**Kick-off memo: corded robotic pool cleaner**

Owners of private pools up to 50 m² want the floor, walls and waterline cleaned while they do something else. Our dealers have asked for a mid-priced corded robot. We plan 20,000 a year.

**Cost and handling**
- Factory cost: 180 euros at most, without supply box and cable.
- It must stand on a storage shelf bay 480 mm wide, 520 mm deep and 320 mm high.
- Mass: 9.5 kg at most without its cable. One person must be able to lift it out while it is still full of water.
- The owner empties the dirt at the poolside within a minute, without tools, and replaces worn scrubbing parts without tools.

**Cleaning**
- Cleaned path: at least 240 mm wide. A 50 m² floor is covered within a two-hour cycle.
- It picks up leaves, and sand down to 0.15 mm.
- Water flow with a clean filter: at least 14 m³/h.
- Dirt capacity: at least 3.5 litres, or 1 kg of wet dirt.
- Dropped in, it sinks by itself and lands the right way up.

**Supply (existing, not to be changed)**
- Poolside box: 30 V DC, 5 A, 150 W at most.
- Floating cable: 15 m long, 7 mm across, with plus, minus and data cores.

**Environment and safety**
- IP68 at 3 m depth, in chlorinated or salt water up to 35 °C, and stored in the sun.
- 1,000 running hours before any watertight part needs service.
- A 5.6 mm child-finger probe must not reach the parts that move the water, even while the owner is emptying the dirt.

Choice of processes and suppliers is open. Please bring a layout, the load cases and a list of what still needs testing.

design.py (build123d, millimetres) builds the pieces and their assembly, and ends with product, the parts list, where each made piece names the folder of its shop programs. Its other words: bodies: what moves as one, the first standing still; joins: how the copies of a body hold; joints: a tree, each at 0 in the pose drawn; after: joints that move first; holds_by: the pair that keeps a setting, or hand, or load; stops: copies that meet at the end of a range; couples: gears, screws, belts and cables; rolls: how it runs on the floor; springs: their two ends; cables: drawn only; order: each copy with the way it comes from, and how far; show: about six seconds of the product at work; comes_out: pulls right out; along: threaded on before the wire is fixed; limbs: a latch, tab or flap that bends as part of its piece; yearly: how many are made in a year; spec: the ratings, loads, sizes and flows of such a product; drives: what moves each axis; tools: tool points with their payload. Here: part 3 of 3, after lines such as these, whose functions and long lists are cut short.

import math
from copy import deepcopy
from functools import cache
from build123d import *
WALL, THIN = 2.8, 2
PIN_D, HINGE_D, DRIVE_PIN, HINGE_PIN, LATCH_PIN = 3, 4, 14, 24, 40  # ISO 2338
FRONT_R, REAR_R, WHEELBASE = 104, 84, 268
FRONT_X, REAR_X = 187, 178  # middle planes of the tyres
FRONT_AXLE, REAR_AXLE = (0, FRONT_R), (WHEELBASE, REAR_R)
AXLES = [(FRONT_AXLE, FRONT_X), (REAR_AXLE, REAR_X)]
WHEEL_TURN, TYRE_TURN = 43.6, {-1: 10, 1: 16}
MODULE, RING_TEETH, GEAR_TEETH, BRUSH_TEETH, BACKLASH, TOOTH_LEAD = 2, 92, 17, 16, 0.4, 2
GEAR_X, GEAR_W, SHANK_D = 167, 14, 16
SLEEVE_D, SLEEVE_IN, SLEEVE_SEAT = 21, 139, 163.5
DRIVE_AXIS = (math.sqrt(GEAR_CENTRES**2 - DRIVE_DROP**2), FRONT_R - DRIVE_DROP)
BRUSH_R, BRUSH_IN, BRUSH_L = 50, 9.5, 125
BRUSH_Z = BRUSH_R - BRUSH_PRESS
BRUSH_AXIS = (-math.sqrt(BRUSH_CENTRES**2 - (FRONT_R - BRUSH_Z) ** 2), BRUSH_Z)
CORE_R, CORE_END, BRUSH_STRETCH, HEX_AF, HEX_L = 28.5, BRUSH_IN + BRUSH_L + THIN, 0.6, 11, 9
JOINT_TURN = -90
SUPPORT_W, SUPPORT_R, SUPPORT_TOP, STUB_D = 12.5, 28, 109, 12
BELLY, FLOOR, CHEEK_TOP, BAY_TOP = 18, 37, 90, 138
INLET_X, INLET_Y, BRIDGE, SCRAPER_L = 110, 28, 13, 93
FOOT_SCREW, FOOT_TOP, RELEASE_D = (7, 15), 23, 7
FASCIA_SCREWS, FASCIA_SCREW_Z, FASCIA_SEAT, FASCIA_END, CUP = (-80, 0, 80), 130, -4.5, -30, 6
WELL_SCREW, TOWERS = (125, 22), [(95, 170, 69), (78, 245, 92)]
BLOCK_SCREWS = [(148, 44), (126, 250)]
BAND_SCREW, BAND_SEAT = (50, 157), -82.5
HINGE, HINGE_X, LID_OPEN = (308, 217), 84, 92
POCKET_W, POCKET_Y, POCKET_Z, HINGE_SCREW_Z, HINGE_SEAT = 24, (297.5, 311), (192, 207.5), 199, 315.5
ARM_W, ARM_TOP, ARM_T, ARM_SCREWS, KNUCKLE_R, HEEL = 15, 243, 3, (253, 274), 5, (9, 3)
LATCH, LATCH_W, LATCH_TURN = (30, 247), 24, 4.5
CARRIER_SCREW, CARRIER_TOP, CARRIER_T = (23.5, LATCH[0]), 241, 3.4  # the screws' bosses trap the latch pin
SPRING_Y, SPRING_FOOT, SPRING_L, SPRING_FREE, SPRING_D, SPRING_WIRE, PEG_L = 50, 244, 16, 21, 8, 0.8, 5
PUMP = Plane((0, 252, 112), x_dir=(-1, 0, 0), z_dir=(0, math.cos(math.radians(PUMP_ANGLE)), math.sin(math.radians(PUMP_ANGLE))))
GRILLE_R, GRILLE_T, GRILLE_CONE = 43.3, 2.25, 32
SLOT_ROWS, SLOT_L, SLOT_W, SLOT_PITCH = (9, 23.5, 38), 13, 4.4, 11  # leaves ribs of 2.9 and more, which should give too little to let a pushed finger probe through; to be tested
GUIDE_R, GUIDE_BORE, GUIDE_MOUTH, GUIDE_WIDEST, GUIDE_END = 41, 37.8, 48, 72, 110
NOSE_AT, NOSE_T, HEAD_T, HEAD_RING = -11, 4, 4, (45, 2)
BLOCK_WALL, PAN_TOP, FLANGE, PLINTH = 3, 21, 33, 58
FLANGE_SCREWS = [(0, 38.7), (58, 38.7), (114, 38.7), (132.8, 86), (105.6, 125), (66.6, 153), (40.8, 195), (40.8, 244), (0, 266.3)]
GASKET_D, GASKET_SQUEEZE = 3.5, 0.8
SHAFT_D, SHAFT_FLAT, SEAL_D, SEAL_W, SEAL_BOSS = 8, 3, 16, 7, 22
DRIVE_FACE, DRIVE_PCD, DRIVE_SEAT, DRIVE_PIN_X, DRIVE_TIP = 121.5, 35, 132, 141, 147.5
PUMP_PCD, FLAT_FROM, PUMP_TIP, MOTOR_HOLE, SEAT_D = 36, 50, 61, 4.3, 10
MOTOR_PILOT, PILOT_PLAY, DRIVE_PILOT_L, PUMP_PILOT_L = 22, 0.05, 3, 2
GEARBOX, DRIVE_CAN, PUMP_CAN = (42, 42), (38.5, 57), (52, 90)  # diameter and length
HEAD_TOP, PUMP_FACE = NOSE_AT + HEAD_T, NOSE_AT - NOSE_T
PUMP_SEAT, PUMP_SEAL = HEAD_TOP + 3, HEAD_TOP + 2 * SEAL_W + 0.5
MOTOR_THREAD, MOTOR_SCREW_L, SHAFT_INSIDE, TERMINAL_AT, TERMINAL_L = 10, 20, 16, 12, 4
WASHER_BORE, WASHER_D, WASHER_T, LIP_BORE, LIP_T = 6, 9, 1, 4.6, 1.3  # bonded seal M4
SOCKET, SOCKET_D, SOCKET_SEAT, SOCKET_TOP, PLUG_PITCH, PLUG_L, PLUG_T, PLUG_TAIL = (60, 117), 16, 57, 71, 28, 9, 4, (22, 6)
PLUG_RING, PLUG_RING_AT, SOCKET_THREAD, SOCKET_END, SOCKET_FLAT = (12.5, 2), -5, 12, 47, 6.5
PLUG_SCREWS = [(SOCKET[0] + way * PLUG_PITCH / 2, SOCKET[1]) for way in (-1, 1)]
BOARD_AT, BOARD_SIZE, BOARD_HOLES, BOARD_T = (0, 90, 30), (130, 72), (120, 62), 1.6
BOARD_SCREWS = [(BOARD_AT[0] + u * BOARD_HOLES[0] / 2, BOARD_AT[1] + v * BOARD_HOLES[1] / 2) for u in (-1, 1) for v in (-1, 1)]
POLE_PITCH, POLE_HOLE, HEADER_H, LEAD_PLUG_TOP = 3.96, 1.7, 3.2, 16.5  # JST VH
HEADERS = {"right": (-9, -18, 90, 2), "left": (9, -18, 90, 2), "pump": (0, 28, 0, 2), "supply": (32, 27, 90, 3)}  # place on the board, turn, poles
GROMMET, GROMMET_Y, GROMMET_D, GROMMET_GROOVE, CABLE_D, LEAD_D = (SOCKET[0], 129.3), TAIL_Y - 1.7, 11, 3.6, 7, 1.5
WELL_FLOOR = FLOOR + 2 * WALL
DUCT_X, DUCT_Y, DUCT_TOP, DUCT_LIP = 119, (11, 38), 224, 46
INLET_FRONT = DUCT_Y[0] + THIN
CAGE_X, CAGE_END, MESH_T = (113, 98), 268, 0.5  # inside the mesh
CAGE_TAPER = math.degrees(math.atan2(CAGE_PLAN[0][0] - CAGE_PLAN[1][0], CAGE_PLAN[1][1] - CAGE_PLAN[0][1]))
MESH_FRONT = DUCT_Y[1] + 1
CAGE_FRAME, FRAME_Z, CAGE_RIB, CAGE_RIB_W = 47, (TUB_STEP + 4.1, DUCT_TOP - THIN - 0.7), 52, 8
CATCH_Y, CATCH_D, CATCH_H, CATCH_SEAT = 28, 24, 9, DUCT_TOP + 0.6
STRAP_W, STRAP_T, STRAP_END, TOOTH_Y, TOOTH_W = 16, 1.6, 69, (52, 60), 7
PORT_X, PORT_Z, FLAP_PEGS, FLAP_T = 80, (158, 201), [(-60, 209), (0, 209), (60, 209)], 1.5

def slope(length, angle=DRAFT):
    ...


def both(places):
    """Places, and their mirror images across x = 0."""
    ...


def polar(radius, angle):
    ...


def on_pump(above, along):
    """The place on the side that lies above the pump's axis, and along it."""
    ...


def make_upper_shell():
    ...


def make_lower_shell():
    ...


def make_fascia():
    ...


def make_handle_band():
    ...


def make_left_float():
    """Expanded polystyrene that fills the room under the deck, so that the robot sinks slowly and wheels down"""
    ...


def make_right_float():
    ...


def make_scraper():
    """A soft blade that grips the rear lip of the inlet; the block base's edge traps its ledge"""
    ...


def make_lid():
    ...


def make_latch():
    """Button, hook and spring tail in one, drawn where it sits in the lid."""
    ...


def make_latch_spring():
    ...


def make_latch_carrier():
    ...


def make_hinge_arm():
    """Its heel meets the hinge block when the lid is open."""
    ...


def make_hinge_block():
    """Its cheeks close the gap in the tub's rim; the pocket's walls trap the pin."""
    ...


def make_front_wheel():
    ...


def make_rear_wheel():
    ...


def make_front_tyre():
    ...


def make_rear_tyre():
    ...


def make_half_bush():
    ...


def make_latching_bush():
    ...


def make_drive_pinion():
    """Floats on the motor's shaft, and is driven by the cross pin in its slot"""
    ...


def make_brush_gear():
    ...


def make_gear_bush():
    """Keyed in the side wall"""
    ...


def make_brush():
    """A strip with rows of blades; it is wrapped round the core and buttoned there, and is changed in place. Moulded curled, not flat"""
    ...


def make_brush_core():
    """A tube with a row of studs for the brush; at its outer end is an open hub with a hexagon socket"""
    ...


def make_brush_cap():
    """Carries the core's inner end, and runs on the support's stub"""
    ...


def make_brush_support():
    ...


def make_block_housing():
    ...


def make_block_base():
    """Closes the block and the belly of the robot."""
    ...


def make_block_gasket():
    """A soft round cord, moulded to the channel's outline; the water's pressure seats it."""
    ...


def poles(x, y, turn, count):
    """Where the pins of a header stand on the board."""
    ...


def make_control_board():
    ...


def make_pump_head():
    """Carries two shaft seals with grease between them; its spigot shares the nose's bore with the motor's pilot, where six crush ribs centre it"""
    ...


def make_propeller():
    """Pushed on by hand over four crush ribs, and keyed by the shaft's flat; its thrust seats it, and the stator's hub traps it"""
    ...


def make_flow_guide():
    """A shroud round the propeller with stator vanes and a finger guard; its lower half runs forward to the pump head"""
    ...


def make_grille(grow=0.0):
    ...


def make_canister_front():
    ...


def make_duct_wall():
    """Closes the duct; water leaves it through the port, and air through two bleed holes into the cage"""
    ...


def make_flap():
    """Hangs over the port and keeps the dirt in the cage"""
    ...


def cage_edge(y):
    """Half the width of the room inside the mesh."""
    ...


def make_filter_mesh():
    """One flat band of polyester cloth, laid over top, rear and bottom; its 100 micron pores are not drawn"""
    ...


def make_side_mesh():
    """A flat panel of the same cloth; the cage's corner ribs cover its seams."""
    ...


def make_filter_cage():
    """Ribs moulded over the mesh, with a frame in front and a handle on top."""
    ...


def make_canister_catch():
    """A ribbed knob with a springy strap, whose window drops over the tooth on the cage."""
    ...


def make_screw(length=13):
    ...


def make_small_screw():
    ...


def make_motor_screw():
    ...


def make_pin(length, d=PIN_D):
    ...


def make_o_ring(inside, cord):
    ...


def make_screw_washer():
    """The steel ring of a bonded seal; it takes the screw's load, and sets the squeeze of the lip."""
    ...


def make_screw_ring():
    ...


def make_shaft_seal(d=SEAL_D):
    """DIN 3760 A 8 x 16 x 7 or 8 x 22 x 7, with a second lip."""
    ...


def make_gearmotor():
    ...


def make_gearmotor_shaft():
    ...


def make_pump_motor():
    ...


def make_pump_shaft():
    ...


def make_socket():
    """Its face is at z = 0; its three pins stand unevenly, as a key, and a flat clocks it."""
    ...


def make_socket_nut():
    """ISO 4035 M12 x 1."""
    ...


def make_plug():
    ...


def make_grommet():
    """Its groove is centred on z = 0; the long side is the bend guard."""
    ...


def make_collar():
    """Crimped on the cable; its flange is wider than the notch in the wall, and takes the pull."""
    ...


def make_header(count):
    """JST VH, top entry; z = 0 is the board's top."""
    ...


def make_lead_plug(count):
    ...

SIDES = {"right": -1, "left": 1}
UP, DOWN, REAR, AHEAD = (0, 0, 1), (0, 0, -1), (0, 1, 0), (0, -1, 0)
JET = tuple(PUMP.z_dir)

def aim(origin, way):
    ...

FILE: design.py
def across(x, at, turn=0.0):
    """A frame on a cross axis: z points away from the middle, and x is turned from rearward toward upward."""
    return Location(Plane((x, *at), x_dir=(0, *polar(1, turn)), z_dir=(math.copysign(1, x), 0, 0)))


def each_side(x, at, turn=0.0):
    return [across(side * x, at, turn) for side in SIDES.values()]


def upright(x, at, flip=0):
    """As each_side, with y pointing up, or down if flipped."""
    return [across(side * x, at, 180 * ((side < 0) ^ flip)) for side in SIDES.values()]


def in_mesh(axis, count, near=0):
    """How far a gear on this axis is turned, nearest to an angle, when its teeth lie in the ring's gaps."""
    toward = math.degrees(math.atan2(axis[1] - FRONT_R, axis[0]))
    return near + math.remainder(toward + (WHEEL_TURN - toward) * RING_TEETH / count - near, 360 / count)


def along_pump(s, x=0.0, y=0.0):
    return PUMP.location * Pos(x, y, s)


def on_board(x, y, turn=0.0, _poles=0):
    return Pos(BOARD_AT) * Pos(x, y, BOARD_T) * Rot(Z=turn)


if __name__ == "__main__":
    tapping, small, machine, side_mesh = make_screw(), make_small_screw(), make_motor_screw(), make_side_mesh()
    front_wheel, rear_wheel, front_tyre, rear_tyre = make_front_wheel(), make_rear_wheel(), make_front_tyre(), make_rear_tyre()
    half, latching, gear_bush, pinion, brush_gear = make_half_bush(), make_latching_bush(), make_gear_bush(), make_drive_pinion(), make_brush_gear()
    brush, core, cap, arm, block, scraper = make_brush(), make_brush_core(), make_brush_cap(), make_hinge_arm(), make_hinge_block(), make_scraper()
    drive_turn, brush_turn = in_mesh(DRIVE_AXIS, GEAR_TEETH), in_mesh(BRUSH_AXIS, BRUSH_TEETH, JOINT_TURN)
    motor_seats = [place * Pos(way * DRIVE_PCD / 2, 0) for place in each_side(DRIVE_SEAT, DRIVE_AXIS) for way in (-1, 1)] + [along_pump(PUMP_SEAT, way * PUMP_PCD / 2) for way in (-1, 1)]
    motor_headers = [on_board(*HEADERS[name]) for name in ("right", "left", "pump")]
    grommet_at = aim((GROMMET[0], GROMMET_Y, GROMMET[1]), REAR)
    assembly = Compound(children=[
        Location() * make_lower_shell(),  # Lower shell-1
        Location() * make_upper_shell(),  # Upper shell-1
        Location() * make_fascia(),  # Fascia-1
        Location() * make_handle_band(),  # Handle band-1
        *[aim((x, BAND_SEAT + WALL, z), REAR) * small for x, z in both([BAND_SCREW])],  # Band screw
        *[aim((x, FASCIA_SEAT + WALL, FASCIA_SCREW_Z), REAR) * tapping for x in FASCIA_SCREWS],  # Fascia screw
        *[aim((x, y, top - WALL), DOWN) * tapping for x, y, top in both(TOWERS + [(*WELL_SCREW, FLOOR + WALL)])],  # Shell screw
        Location() * make_left_float(),  # Left float-1
        Location() * make_right_float(),  # Right float-1
        *[Pos(side * (BRIDGE + INLET_X) / 2, INLET_Y + WALL / 2, BELLY) * scraper for side in SIDES.values()],  # Scraper
        # Wheels
        *[place * front_wheel for place in each_side(FRONT_X, FRONT_AXLE, WHEEL_TURN)],  # Front wheel
        *[across(side * FRONT_X, FRONT_AXLE, TYRE_TURN[side]) * front_tyre for side in SIDES.values()],  # Front tyre
        *[place * rear_wheel for place in each_side(REAR_X, REAR_AXLE, WHEEL_TURN)],  # Rear wheel
        *[place * rear_tyre for place in each_side(REAR_X, REAR_AXLE, -90)],  # Rear tyre
        *[place * half for axis, x in AXLES for place in upright(x, axis)],  # Half bush
        *[place * latching for axis, x in AXLES for place in upright(x, axis, 1)],  # Latching bush
        *[place * gear_bush for axis in (DRIVE_AXIS, BRUSH_AXIS) for place in upright(SLEEVE_SEAT, axis)],  # Gear bush
        *[place * pinion for place in each_side(GEAR_X, DRIVE_AXIS, drive_turn)],  # Drive pinion
        # Brushes
        Location() * make_brush_support(),  # Brush support-1
        *[aim((*at, BRUSH_Z - SUPPORT_R), DOWN) * tapping for at in both([FOOT_SCREW])],  # Support screw
        *[place * brush for place in each_side(BRUSH_IN, BRUSH_AXIS, brush_turn)],  # Brush
        *[place * core for place in each_side(BRUSH_IN, BRUSH_AXIS, brush_turn)],  # Brush core
        *[place * cap for place in each_side(BRUSH_IN, BRUSH_AXIS)],  # Brush cap
        *[place * brush_gear for place in each_side(GEAR_X, BRUSH_AXIS, brush_turn)],  # Brush gear
        *[place * make_screw(25) for place in each_side(CORE_END + 2.5, BRUSH_AXIS)],  # Brush screw
        # Motor block
        Location() * make_block_housing(),  # Block housing-1
        Location() * make_block_base(),  # Block base-1
        Pos(0, 0, PAN_TOP + (GASKET_D - GASKET_SQUEEZE) / 2) * make_block_gasket(),  # Block gasket-1
        *[aim((*at, BELLY), DOWN) * tapping for at in both(FLANGE_SCREWS)],  # Flange screw
        *[aim((*at, BELLY), DOWN) * tapping for at in both(BLOCK_SCREWS)],  # Block screw
        *[place * make_gearmotor() for place in each_side(DRIVE_FACE, DRIVE_AXIS)],  # Gearmotor
        *[place * make_gearmotor_shaft() for place in each_side(DRIVE_FACE, DRIVE_AXIS, drive_turn)],  # Gearmotor shaft
        *[place * Rot(Y=90) * Pos(0, 0, -DRIVE_PIN / 2) * make_pin(DRIVE_PIN) for place in each_side(DRIVE_PIN_X, DRIVE_AXIS, drive_turn)],  # Drive pin
        along_pump(PUMP_FACE) * make_pump_motor(),  # Pump motor-1
        along_pump(PUMP_FACE) * make_pump_shaft(),  # Pump shaft-1
        PUMP.location * make_pump_head(),  # Pump head-1
        along_pump(NOSE_AT + 0.385 * HEAD_RING[1]) * make_o_ring(*HEAD_RING),  # Head ring-1
        *[along_pump(HEAD_TOP + k * SEAL_W) * make_shaft_seal() for k in (0, 1)],  # Shaft seal
        *[place * make_shaft_seal(MOTOR_PILOT) for place in each_side(DRIVE_FACE + DRIVE_PILOT_L, DRIVE_AXIS)],  # Drive seal
        *[place * Pos(0, 0, WASHER_T) * machine for place in motor_seats],  # Motor screw
        *[place * make_screw_washer() for place in motor_seats],  # Screw washer
        *[place * make_screw_ring() for place in motor_seats],  # Screw ring
        Pos(BOARD_AT) * make_control_board(),  # Control board-1
        *[Pos(*at, BOARD_AT[2] + BOARD_T) * small for at in BOARD_SCREWS],  # Board screw
        *[place * make_header(2) for place in motor_headers],  # Motor header
        *[place * make_lead_plug(2) for place in motor_headers],  # Motor plug
        on_board(*HEADERS["supply"]) * make_header(3),  # Supply header-1
        on_board(*HEADERS["supply"]) * make_lead_plug(3),  # Supply plug-1
        Pos(*SOCKET, SOCKET_TOP - PLUG_L) * make_socket(),  # Cable socket-1
        Pos(*SOCKET, PLINTH - BLOCK_WALL - 6) * make_socket_nut(),  # Socket nut-1
        Pos(*SOCKET, SOCKET_TOP) * make_plug(),  # Cable plug-1
        Pos(*SOCKET, SOCKET_TOP + PLUG_RING_AT) * make_o_ring(*PLUG_RING),  # Plug ring-1
        *[Pos(*at, SOCKET_TOP + PLUG_T) * tapping for at in PLUG_SCREWS],  # Plug screw
        grommet_at * make_grommet(),  # Grommet-1
        grommet_at * Pos(0, 0, -GROMMET_GROOVE / 2 - 9) * make_collar(),  # Cable collar-1
        # Pump
        PUMP.location * make_propeller(),  # Propeller-1
        PUMP.location * make_flow_guide(),  # Flow guide-1
        PUMP.location * make_grille(),  # Grille-1
        along_pump(GUIDE_WIDEST, y=GRILLE_R) * Rot(X=-90) * small,  # Grille screw-1
        # Filter canister
        Location() * make_canister_front(),  # Canister front-1
        Location() * make_duct_wall(),  # Duct wall-1
        Location() * make_flap(),  # Flap-1
        Location() * make_filter_cage(),  # Filter cage-1
        Location() * make_filter_mesh(),  # Filter mesh-1
        *[Pos(side * (cage_edge(MESH_FRONT) + MESH_T / 2), MESH_FRONT) * Rot(Z=side * CAGE_TAPER) * side_mesh for side in SIDES.values()],  # Side mesh
        Pos(0, 0, CATCH_SEAT) * make_canister_catch(),  # Canister catch-1
        aim((0, CATCH_Y, DUCT_TOP - THIN - slope(DUCT_LIP - CATCH_Y)), DOWN) * small,  # Catch screw-1
        # Lid
        Location() * make_lid(),  # Lid-1
        *[Pos(side * HINGE_X, 0) * arm for side in SIDES.values()],  # Hinge arm
        *[Pos(side * HINGE_X, 0) * block for side in SIDES.values()],  # Hinge block
        *[place * make_pin(HINGE_PIN, HINGE_D) for place in each_side(HINGE_X - HINGE_PIN / 2, HINGE)],  # Hinge pin
        *[aim((side * HINGE_X, HINGE_SEAT, HINGE_SCREW_Z), REAR) * tapping for side in SIDES.values()],  # Hinge screw
        *[aim((side * HINGE_X, y, ARM_TOP - ARM_T), DOWN) * small for side in SIDES.values() for y in ARM_SCREWS],  # Arm screw
        Location() * make_latch(),  # Latch-1
        Location() * make_latch_carrier(),  # Latch carrier-1
        across(-LATCH_PIN / 2, LATCH) * Rot(Y=180) * make_pin(LATCH_PIN),  # Latch pin-1
        Pos(0, SPRING_Y, SPRING_FOOT) * make_latch_spring(),  # Latch spring-1
        *[aim((*at, CARRIER_TOP - CARRIER_T), DOWN) * small for at in both([CARRIER_SCREW])],  # Carrier screw
    ])


# ======================================================================== Product
# Trim: flooded, rollers and all, it displaces 7.8 litres and weighs 0.43 kg in water, over half of that on the driven axle;
# its centre of buoyancy lies 4 mm over its centre of mass. Lowered dead level it keeps 0.29 litres of air at most, and still sinks.
GREY, LIME, BLACK, WHITE = "#55565a plastic", "#a6cc14 plastic", "#1c1c1e plastic", "#f0f0ea plastic"
ASA, ACETAL, FILLED, STIFF, STAINLESS = "ASA", "acetal (POM)", "PP-GF30", "PBT-GF30", "stainless steel 316"
MADE = {
    "Lower shell": (ASA, GREY), "Upper shell": (ASA, GREY), "Fascia": (ASA, GREY), "Handle band": (ASA, LIME),
    "Left float": ("foam", "white foam"), "Right float": ("foam", "white foam"), "Scraper": ("rubber EPDM", "black rubber"),
    "Front wheel": (FILLED, GREY), "Rear wheel": (FILLED, GREY), "Front tyre": ("TPU", BLACK), "Rear tyre": ("TPU", BLACK),
    "Half bush": (ACETAL, WHITE), "Latching bush": (ACETAL, WHITE), "Gear bush": (ACETAL, WHITE), "Drive pinion": (ACETAL, WHITE),
    "Brush support": (ACETAL, GREY), "Brush": ("TPE", LIME), "Brush core": ("PP", BLACK), "Brush cap": ("PP", BLACK), "Brush gear": (ACETAL, WHITE),
    "Block housing": (STIFF, BLACK), "Block base": (STIFF, BLACK), "Block gasket": ("rubber EPDM", "black rubber"), "Control board": ("FR4", "green paint"),
    "Pump head": (STIFF, BLACK), "Propeller": (FILLED, BLACK), "Flow guide": ("ABS", BLACK), "Grille": ("PP", "#77797c plastic"),
    "Canister front": ("PP", BLACK), "Duct wall": ("PP", BLACK), "Flap": ("rubber EPDM", "black rubber"), "Filter cage": ("PP", BLACK),
    "Filter mesh": ("fabric", "#e4e6e6 fabric"), "Side mesh": ("fabric", "#e4e6e6 fabric"), "Canister catch": (ACETAL, LIME),
    "Lid": (ASA, GREY), "Hinge arm": (STIFF, BLACK), "Hinge block": (STIFF, BLACK), "Latch": (ACETAL, LIME), "Latch carrier": (ASA, LIME),
    "Latch spring": (STAINLESS, "stainless steel"),
}
STANDARD = {
    "TAPPING 4.2x13": ["Fascia screw", "Shell screw", "Support screw", "Flange screw", "Block screw", "Plug screw", "Hinge screw"],
    "TAPPING 4.2x25": ["Brush screw"],
    "TAPPING 2.9x9.5": ["Band screw", "Board screw", "Grille screw", "Catch screw", "Arm screw", "Carrier screw"],
    f"ISO7045 M4x{MOTOR_SCREW_L}": ["Motor screw"],  # tightened to 0.5 N m, with a locking patch that is not drawn
    f"ISO4035 M{SOCKET_THREAD}x1": ["Socket nut"],
    f"ISO2338 {PIN_D}x{DRIVE_PIN}": ["Drive pin"], f"ISO2338 {HINGE_D}x{HINGE_PIN}": ["Hinge pin"], f"ISO2338 {PIN_D}x{LATCH_PIN}": ["Latch pin"],
}
GEARMOTOR = "brushed DC gear motor 42 mm, 30 V 0.6 A, 135 rpm, 0.55 N m, 8 x 26 shaft with a cross hole"
PUMP_MOTOR = "brushed DC motor 52 mm, 30 V 65 W, 2800 rpm, 0.22 N m, two ball bearings, 8 x 76 shaft with a flat"
BONDED_SEAL = "bonded seal M4, 4.6 x 9 x 1: stainless ring with an EPDM lip"
CABLE_ENTRY = "cable entry for 7 mm cable: grommet with bend guard, bonded to a flanged crimp collar"


def bought(name, material, finish, grams, **more):
    return {"bought": name, "material": material, "finish": finish, "grams": grams, **more}


def face_threads(pcd):
    return [{"male": False, "d": 4, "pitch": 0.7, "from": [x, 0, 0], "to": [x, 0, -MOTOR_THREAD]} for x in (-pcd / 2, pcd / 2)]


def named(name, *numbers):
    return [f"{name}-{k}" for k in numbers]


def one_each(*names):
    return [f"{name}-1" for name in names]


def all_of(name, count):
    return named(name, *range(1, count + 1))


def put(copies, way=None, travel=30, **more):
    return {"put": [copies] if isinstance(copies, str) else copies, **({"from": list(way), "travel": travel} if way else {}), **more}


def times(way, length):
    return [length * v for v in way]


def hinge(name, on, at, axis, **more):
    return {"name": name, "type": "hinge", "on": on, "moves": name, "at": list(at), "axis": list(axis), **more}


def wire(d, finish, *points):
    return {"d": d, "finish": finish, "through": [["chassis", list(at), list(way)] for at, way in points]}


def lead_ends(name):
    """Where the wires leave the plug on a header."""
    return [(BOARD_AT[0] + x, BOARD_AT[1] + y, BOARD_AT[2] + BOARD_T + LEAD_PLUG_TOP) for x, y in poles(*HEADERS[name])]


def supply_cable():
    """From the plug to the grommet with one turn of slack, so that the block is plugged in outside the robot."""
    x, z, y, r, shift = CABLE_X, CABLE_Z, 210, 23, CABLE_D + 1.5
    turn = [((x - shift * k / 4, y + u, z - r + v), (0, v / r, -u / r)) for k in range(5) for u, v in [polar(r, 90 - 90 * k)]]
    rise = [((x - shift / 2, 260, 103), (0, 0.7, 0.7)), ((x, GROMMET_Y - 16, GROMMET[1]), REAR), ((x, GROMMET_Y + 16, GROMMET[1]), REAR), ((x, GROMMET_Y + 50, GROMMET[1]), REAR)]
    return [((x, SOCKET[1] + PLUG_TAIL[0], z), REAR), *turn, *rise]


def drive_lead(side, way, end):
    """From a gearmotor's tag to its plug, with a service loop under the motor."""
    y, z, low, out, back = DRIVE_AXIS[0] + way * TERMINAL_AT, DRIVE_AXIS[1], end[2] + 6, (side, 0, 0), (-side, 0, 0)
    return [((side * DRIVE_TAG, y, z), back), ((side * (DRIVE_TAG - 6), y, z - 6), DOWN), ((side * (DRIVE_TAG - 6), y, low + 6), DOWN), ((side * DRIVE_TAG, y, low), out),
            ((side * 62, y, low), out), ((side * 67, (y + end[1]) / 2, low), (0, -way, 0)), ((side * 62, end[1], low), back), ((end[0] + side * 6, end[1], low), back), (end, DOWN)]


def pump_lead(way, end):
    """From the plug to the pump motor's tag, with a service loop on the base."""
    (x, y, z), low, tag = end, PAN_TOP + 3, (way * TERMINAL_AT, *on_pump(0, PUMP_TAG))
    return [(end, UP), ((x + way * 4, y + 6, z + 5), (way * 0.6, 0.8, 0)), ((way * 18, y + 16, z - 8), DOWN), ((way * 22, y + 30, low), REAR), ((way * 22, 185, low), REAR),
            ((way * 17, 190, low), (-way, 0, 0)), ((tag[0], 185, low), AHEAD), ((tag[0], 152, low), AHEAD), ((tag[0], 144, low + 12), UP), (tag, JET)]


def supply_lead(end):
    """From the plug to the socket, with a service loop beside the board."""
    (x, y, z), low, high, across_block = end, BOARD_AT[2] + 6, SOCKET_END - 5, (1, 0, 0)
    aside = y - SOCKET[1]
    return [(end, UP), ((x + 5, y, z + 5), across_block), ((x + 10, y, z - 4), DOWN), ((x + 17, y, low), across_block), ((74, y, low), across_block), ((100 + aside, 90, low - 3), AHEAD),
            ((100 + aside, 82, low + 2), UP), ((100 + aside, 90, high + 1), REAR), ((74, y, high), (-1, 0, 0)), ((SOCKET[0] + 5, y, high), (-1, 0, 0)), ((SOCKET[0], y, SOCKET_END), UP)]


HANDS = [(k, hand, side, (side, 0, 0)) for k, (hand, side) in enumerate(SIDES.items(), 1)]
FLOATS = one_each("Left float", "Right float")
CORES = ("red plastic", "black plastic", "yellow plastic")
DRIVE_TAG, PUMP_TAG = DRIVE_FACE - GEARBOX[1] - DRIVE_CAN[1] - TERMINAL_L, PUMP_FACE - PUMP_CAN[1] - TERMINAL_L
CABLE_X, CABLE_Z = SOCKET[0], SOCKET_TOP + PLUG_TAIL[1]

BLOCK_STEPS = [
    put("Block housing-1"),
    put("Cable socket-1", UP),
    put("Socket nut-1", DOWN, 60),
    put(one_each("Pump motor", "Pump shaft"), path=[times(JET, PUMP_FACE - PUMP_TIP - 2), times(DOWN, 110)]),
    {"group": "head", "steps": [put("Pump head-1"), put("Shaft seal-1", JET), put("Shaft seal-2", JET), put("Head ring-1", times(JET, -1))]},
    put("@head", JET, 90),
    *[put([f"Screw washer-{n}", f"Screw ring-{n}"], JET, 80) for n in (5, 6)],
    put(named("Motor screw", 5, 6), JET, 80),
    *[step for k, _, side, out in HANDS for step in (
        put([f"Gearmotor-{k}", f"Gearmotor shaft-{k}"], path=[times(out, DRIVE_FACE - DRIVE_TIP - 1), times(DOWN, 100)]),
        put(f"Drive seal-{k}", out),
        *[put([f"Screw washer-{n}", f"Screw ring-{n}"], out) for n in (2 * k - 1, 2 * k)],
        put(named("Motor screw", 2 * k - 1, 2 * k), out),
        put(f"Drive pin-{k}", (0, *polar(1, in_mesh(DRIVE_AXIS, GEAR_TEETH))), 16),
    )],
    {"group": "board", "steps": [put("Control board-1"), put([*all_of("Motor header", 3), "Supply header-1"], UP)]},
    {"group": "base", "steps": [
        put("Block base-1"), put("Block gasket-1", UP), put("@board", UP), put(all_of("Board screw", 4), UP),
        put([*all_of("Motor plug", 3), "Supply plug-1"], UP),
    ]},
    put("@base", DOWN, 200),
    put(all_of("Flange screw", len(both(FLANGE_SCREWS))), DOWN),
    {"group": "plug", "steps": [put("Cable plug-1"), put("Plug ring-1", DOWN)]},
    put("@plug", UP),
    put(all_of("Plug screw", 2), UP),
]

product = {
    "name": "Vortex robotic pool cleaner",
    "yearly": 20000,
    "pieces": {
        **{name: {"folder": name.lower().replace(" ", "_"), "material": material, "finish": finish} for name, (material, finish) in MADE.items()},
        **{name: {"bought": size, "material": STAINLESS, "finish": "stainless steel"} for size, names in STANDARD.items() for name in names},
        "Screw washer": bought(BONDED_SEAL, STAINLESS, "stainless steel", 0.3),
        "Screw ring": bought(BONDED_SEAL, "rubber EPDM", "black rubber", 0.02),
        "Head ring": {"bought": "ORING {}x{}".format(*HEAD_RING), "material": "rubber EPDM"},
        "Plug ring": {"bought": "ORING {}x{}".format(*PLUG_RING), "material": "rubber EPDM"},
        "Shaft seal": bought("shaft seal 8 x 16 x 7, FKM, double lip", "rubber FKM", "black rubber", 2),
        "Drive seal": bought("shaft seal 8 x 22 x 7, FKM, double lip", "rubber FKM", "black rubber", 4),
        "Gearmotor": bought(GEARMOTOR, "steel", "zinc steel", 500, threads=face_threads(DRIVE_PCD)),
        "Gearmotor shaft": bought(GEARMOTOR, STAINLESS, "stainless steel", 15),
        "Pump motor": bought(PUMP_MOTOR, "steel", "zinc steel", 850, threads=face_threads(PUMP_PCD)),
        "Pump shaft": bought(PUMP_MOTOR, STAINLESS, "stainless steel", 33),
        "Motor header": bought("JST B2P-VH header, 10 A", "PA6", WHITE, 1),
        "Motor plug": bought("JST VHR-2N plug, 10 A", "PA6", WHITE, 1),
        "Supply header": bought("JST B3P-VH header, 10 A", "PA6", WHITE, 1),
        "Supply plug": bought("JST VHR-3N plug, 10 A", "PA6", WHITE, 1),
        "Cable socket": bought("potted 3-pole socket 16 mm, 30 V 5 A", STIFF, BLACK, 5,
                               threads=[{"male": True, "d": SOCKET_THREAD, "pitch": 1, "from": [0, 0, SOCKET_SEAT - SOCKET_TOP + PLUG_L], "to": [0, 0, SOCKET_END - SOCKET_TOP + PLUG_L]}]),
        "Cable plug": bought("overmoulded 3-pole plug, 30 V 5 A", STIFF, BLACK, 10),
        "Grommet": bought(CABLE_ENTRY, "rubber EPDM", "black rubber", 2),
        "Cable collar": bought(CABLE_ENTRY, STAINLESS, "stainless steel", 3),
    },
    "bodies": {
        "chassis": ["Lower shell-1"],
        **{f"{hand} {body}": [f"{name}-{k}" for name in names] for k, hand, _, _ in HANDS for body, names in (
            ("wheel", ["Front wheel", "Front tyre"]),
            ("rear wheel", ["Rear wheel", "Rear tyre"]),
            ("pinion", ["Drive pinion", "Gearmotor shaft", "Drive pin"]),
            ("brush", ["Brush core", "Brush", "Brush cap", "Brush gear", "Brush screw"]),
        )},
        "propeller": one_each("Propeller", "Pump shaft"),
        "lid": [*one_each("Lid", "Latch carrier", "Latch pin", "Latch spring"), *all_of("Hinge arm", 2), *all_of("Arm screw", 4), *all_of("Carrier screw", 2)],
        "latch": ["Latch-1"],
        "canister": one_each("Canister front", "Duct wall", "Flap", "Filter cage", "Filter mesh", "Canister catch", "Catch screw") + all_of("Side mesh", 2),
    },
    "joins": [
        # Tyres are stretched on, and brushes are buttoned on taut. The light fits of caps, pins and gear bushes only serve assembly: each is trapped or keyed
        *[[f"{a}-{k}", f"{b}-{k}", how] for k in (1, 2) for a, b, how in (
            ("Front tyre", "Front wheel", "press"), ("Rear tyre", "Rear wheel", "press"),
            ("Drive pin", "Gearmotor shaft", "press"),
            ("Brush", "Brush core", "press"), ("Brush cap", "Brush core", "press"),
        )],
        *[[copy, "Lower shell-1", "snap"] for copy in all_of("Latching bush", 4)],
        *[[copy, "Lower shell-1", "press"] for copy in all_of("Gear bush", 4)],
        *[[copy, "Upper shell-1", "press"] for copy in FLOATS],
        *[[copy, "Lower shell-1", "clamp"] for copy in all_of("Scraper", 2)],
        *[[copy, "Block housing-1", "press"] for copy in all_of("Drive seal", 2)],
        *[[copy, "Control board-1", "solder"] for copy in [*all_of("Motor header", 3), "Supply header-1"]],
        *[[f"Motor plug-{k}", f"Motor header-{k}", "snap"] for k in (1, 2, 3)],
        ["Supply plug-1", "Supply header-1", "snap"],
        *[[copy, "Pump head-1", "press"] for copy in all_of("Shaft seal", 2)],
        ["Propeller-1", "Pump shaft-1", "press"],  # a push fit that pulls off by hand
        ["Grille-1", "Upper shell-1", "snap"],
        ["Duct wall-1", "Canister front-1", "weld"],
        ["Flap-1", "Duct wall-1", "snap"],
        *[["Filter cage-1", copy, "overmould"] for copy in ["Filter mesh-1", *all_of("Side mesh", 2)]],
        ["Latch pin-1", "Latch carrier-1", "press"],
    ],
    "joints": [
        *[hinge(f"{hand} {body}", "chassis", (side * x, *axis), (1, 0, 0)) for _, hand, side, _ in HANDS for body, x, axis in (
            ("wheel", FRONT_X, FRONT_AXLE), ("rear wheel", REAR_X, REAR_AXLE), ("pinion", GEAR_X, DRIVE_AXIS), ("brush", GEAR_X, BRUSH_AXIS),
        )],
        hinge("propeller", "chassis", PUMP.origin, JET),
        hinge("lid", "chassis", (0, *HINGE), (-1, 0, 0), range=[0, LID_OPEN], after={"latch": LATCH_TURN}, holds_by="hand"),
        hinge("latch", "lid", (0, *LATCH), (1, 0, 0), range=[0, LATCH_TURN]),
        {"name": "canister", "type": "slide", "on": "chassis", "moves": "canister", "at": [0, CATCH_Y, WELL_FLOOR], "axis": list(UP), "range": [0, 185],
         "after": {"latch": LATCH_TURN, "lid": LID_OPEN}, "comes_out": True, "holds_by": "hand"},
    ],
    "stops": [
        {"joint": "lid", "at": 0, "between": ["Lid-1", "Upper shell-1"]},
        {"joint": "lid", "at": LID_OPEN, "between": ["Hinge arm-1", "Hinge block-1"]},
        {"joint": "latch", "at": 0, "between": ["Latch-1", "Latch carrier-1"]},
        {"joint": "latch", "at": LATCH_TURN, "between": ["Latch-1", "Lid-1"]},
        {"joint": "canister", "at": 0, "between": ["Canister front-1", "Upper shell-1"]},
    ],
    "couples": [
        {"follows": f"{hand} {body}", "drive": f"{hand} wheel", "ratio": RING_TEETH / count, "between": [f"{gear}-{k}", f"Front wheel-{k}"]}
        for k, hand, _, _ in HANDS for body, gear, count in (("pinion", "Drive pinion", GEAR_TEETH), ("brush", "Brush gear", BRUSH_TEETH))
    ],
    # Each gearmotor gives 0.55 N m x 92 / 17 x 0.9 at 25 rpm, or 0.27 m/s, and turns its brush too; its current limit sets the peak.
    # The propeller's pitch of 42 mm at 2800 rpm gives 15.2 m3/h against the 0.06 bar of a clean water way: 27 W in the water for
    # 0.2 N m, or 59 W, at the shaft; the 5 A supply sets its peak. It is slowed while the robot backs or turns, so that the tyres master the jet.
    "drives": [
        *[{"joint": f"{hand} wheel", "by": [f"Gearmotor-{k}", f"Gearmotor shaft-{k}"], "rated": 2.7, "peak": 5, "speed": 150} for k, hand, _, _ in HANDS],
        {"joint": "propeller", "by": one_each("Pump motor", "Pump shaft"), "rated": 0.22, "peak": 0.3, "speed": 16800},
    ],
    "tools": [{"on": "Filter cage-1", "at": [0, 130, 160], "payload_kg": 1}],  # wet dirt in the 4.9 litres of cage and duct, estimated
    "rolls": {"along": list(AHEAD), "wheels": [[f"{hand} {body}", f"{tyre}-{k}"] for k, hand, _, _ in HANDS for body, tyre in (("wheel", "Front tyre"), ("rear wheel", "Rear tyre"))]},

    "limbs": [{"name": "flap", "of": "Flap-1", "box": [[-PORT_X - 6, DUCT_Y[1] - 1, PORT_Z[0] - 6], [PORT_X + 6, DUCT_Y[1] + 3, PORT_Z[1] + 3]],
               "at": [0, DUCT_Y[1] + FLAP_T / 2, PORT_Z[1] + 3], "axis": [1, 0, 0], "range": [0, 45]},
              {"name": "strap", "of": "Canister catch-1", "box": [[-STRAP_W, CATCH_Y + CATCH_D / 2 + 0.5, -1], [STRAP_W, STRAP_END + 1, STRAP_T + 1]],
               "at": [0, CATCH_Y + CATCH_D / 2, CATCH_SEAT + STRAP_T / 2], "axis": [1, 0, 0], "range": [0, 6]}],
    "springs": [{"copy": "Latch spring-1", "from": ["latch", [0, SPRING_Y, SPRING_FOOT]], "to": ["lid", [0, SPRING_Y, SPRING_FOOT + SPRING_L]]}],
    # Supply: the poolside box, which is left out, gives 30 V DC and 5 A at most; its stop button cuts that rail.
    #   Floating cable (plus, minus, data) > plug and socket on the block > three 0.75 mm2 leads > J1, behind a 6.3 A fuse.
    #   The data core swings the full 30 V, open collector at both ends; it and the rail each have a surge diode.
    # 30 V rail: left and right gearmotor, 0.6 A running and 1 A limit each, on one DRV8870 H-bridge and shunt each (J2, J3);
    #   pump motor, 2.8 A, on a low-side MOSFET with a freewheel diode and a shunt (J4).
    # 5 V and 3.3 V rails, 30 mA from the board's regulators: gate drive, microcontroller and accelerometer.
    # No motor has a brake or an encoder: turns are timed, and the pump's current shows a stall or air. A thermistor stops them when the block is hot.
    # A gearmotor that stays at its limit for 2 s is reversed, and after 20 s all motors stop.
    # Every lead has a service loop, so that it is plugged in with the base 80 mm off the housing.
    "cables": [
        wire(CABLE_D, "#2a6fb5 plastic", *supply_cable()),
        *[wire(LEAD_D, core, *drive_lead(side, way, end)) for _, hand, side, _ in HANDS for core, way, end in zip(CORES, (-1, 1), lead_ends(hand))],
        *[wire(LEAD_D, core, *pump_lead(way, end)) for core, way, end in zip(CORES, (-1, 1), lead_ends("pump"))],
        *[wire(LEAD_D, core, *supply_lead(end)) for core, end in zip(CORES, lead_ends("supply"))],
    ],
    "order": [
        put("Lower shell-1"),
        {"group": "nose", "steps": [put("Fascia-1"), put("Handle band-1", AHEAD), put(all_of("Band screw", 2), REAR)]},
        put("@nose", AHEAD, 120),
        put(all_of("Fascia screw", 3), REAR),
        {"group": "top", "steps": [put("Upper shell-1"), put(FLOATS, DOWN, 120), put(one_each("Grommet", "Cable collar"), DOWN)]},
        put("@top", UP, 200),
        put(all_of("Shell screw", 6), DOWN, 80),
        put(all_of("Scraper", 2), DOWN),
        {"group": "block", "steps": BLOCK_STEPS},
        put("@block", DOWN, 200),
        put(all_of("Block screw", 4), DOWN),
        {"group": "brushes", "steps": [put("Brush support-1"), *[step for k, hand, _, out in HANDS for step in (
            {"group": f"{hand} roller", "steps": [put(f"Brush core-{k}"), put(f"Brush-{k}", in_place="wound"), put(f"Brush cap-{k}", times(out, -1))]},
            put(f"@{hand} roller", out),
        )]]},
        put("@brushes", DOWN, 120),
        put(all_of("Support screw", 2), DOWN),
        *[step for k, _, _, out in HANDS for step in (
            put(named("Gear bush", k, k + 2), out, 50), put([f"Drive pinion-{k}", f"Brush gear-{k}"], out, 70), put(f"Brush screw-{k}", out, 80),
        )],
        *[step for k, hand, _, out in HANDS for end, bush in (("Front", k), ("Rear", k + 2)) for step in (
            {"group": f"{hand} {end.lower()} wheel", "steps": [
                put(f"{end} wheel-{k}"), put(f"{end} tyre-{k}", out, 50),
                put(f"Half bush-{bush}", path=[times(UP, 13), times(out, -50)]), put(f"Latching bush-{bush}", path=[times(DOWN, 13), times(out, -50)]),
            ]},
            put(f"@{hand} {end.lower()} wheel", out, 70),
        )],
        put("Propeller-1", JET, 100),
        put("Flow guide-1", JET, 140),
        put("Grille-1", PUMP.y_dir, 150),
        put("Grille screw-1", PUMP.y_dir),
        {"group": "canister", "steps": [
            put("Canister front-1"), put("Duct wall-1", REAR), put("Flap-1", REAR),
            {"group": "cage", "steps": [put("Filter mesh-1"), *[put(f"Side mesh-{k}", out) for k, _, _, out in HANDS], put("Filter cage-1", REAR, 240)]},
            put("@cage", turn={"at": [0, CAGE_FRAME, FRAME_Z[0]], "axis": [-1, 0, 0], "angle": 8}, path=[times(UP, 3), times(REAR, 30)]),
            put("Canister catch-1", UP), put("Catch screw-1", DOWN, 180),
        ]},
        put("@canister", UP, 200),
        {"group": "lid", "steps": [
            put("Lid-1"),
            put("Latch spring-1", DOWN),
            {"group": "latch", "steps": [put("Latch carrier-1"), put("Latch-1", UP), put("Latch pin-1", (1, 0, 0), 40)]},
            put("@latch", DOWN, 90),
            put(all_of("Carrier screw", 2), DOWN),
            *[step for k, hand, _, out in HANDS for step in (
                {"group": f"{hand} hinge", "steps": [put(f"Hinge block-{k}"), put(f"Hinge arm-{k}", UP), put(f"Hinge pin-{k}", out)]},
                put(f"@{hand} hinge", DOWN, 60),
            )],
            put(all_of("Arm screw", 4), DOWN),
        ]},
        put("@lid", UP, 100, aside={"Latch-1": [0, 3, -2]}),
        put(all_of("Hinge screw", 2), REAR),
    ],
    "show": [
        {"move": {"roll": 420, "propeller": -2880, "flap": 40}, "seconds": 2.2, "steady": True},
        {"move": {"roll": 100, "propeller": -4320}, "seconds": 1.4, "steady": True},
        {"move": {"latch": LATCH_TURN, "flap": 0}, "seconds": 0.4},
        {"move": {"lid": LID_OPEN}, "seconds": 1.1},
        {"move": {"canister": 185}, "seconds": 1.1},
    ],
    "spec": {
        "size": [430, 480, 270],
        "grams": 8300,
        "volts": 30,
        "watts": 150,
        "ip": 68,
        # Dirt passes the inlet's 15 mm slots into the cage; water goes on through the mesh and the grille's slots.
        # 0.15 bar is the most that the pump draws, with the filter choked and no flow
        "flows": [
            {"of": "water", "bar": 0.15, "in": [60, 20, 28], "out": [0, 120, 170], "open": {"flap": 45}, "bore": INLET_Y - INLET_FRONT},
            {"of": "water", "bar": 0.15, "in": [70, 190, 105], "out": [10, *on_pump(22, GUIDE_END - 4)], "bore": SLOT_W},
        ],
        "loads": [*[{"joint": f"{hand} wheel", "newton_metres": 5} for hand in SIDES], {"on": "Upper shell-1", "newtons": 130, "way": list(AHEAD), "at": [0, -62, 172]}],
    },
}
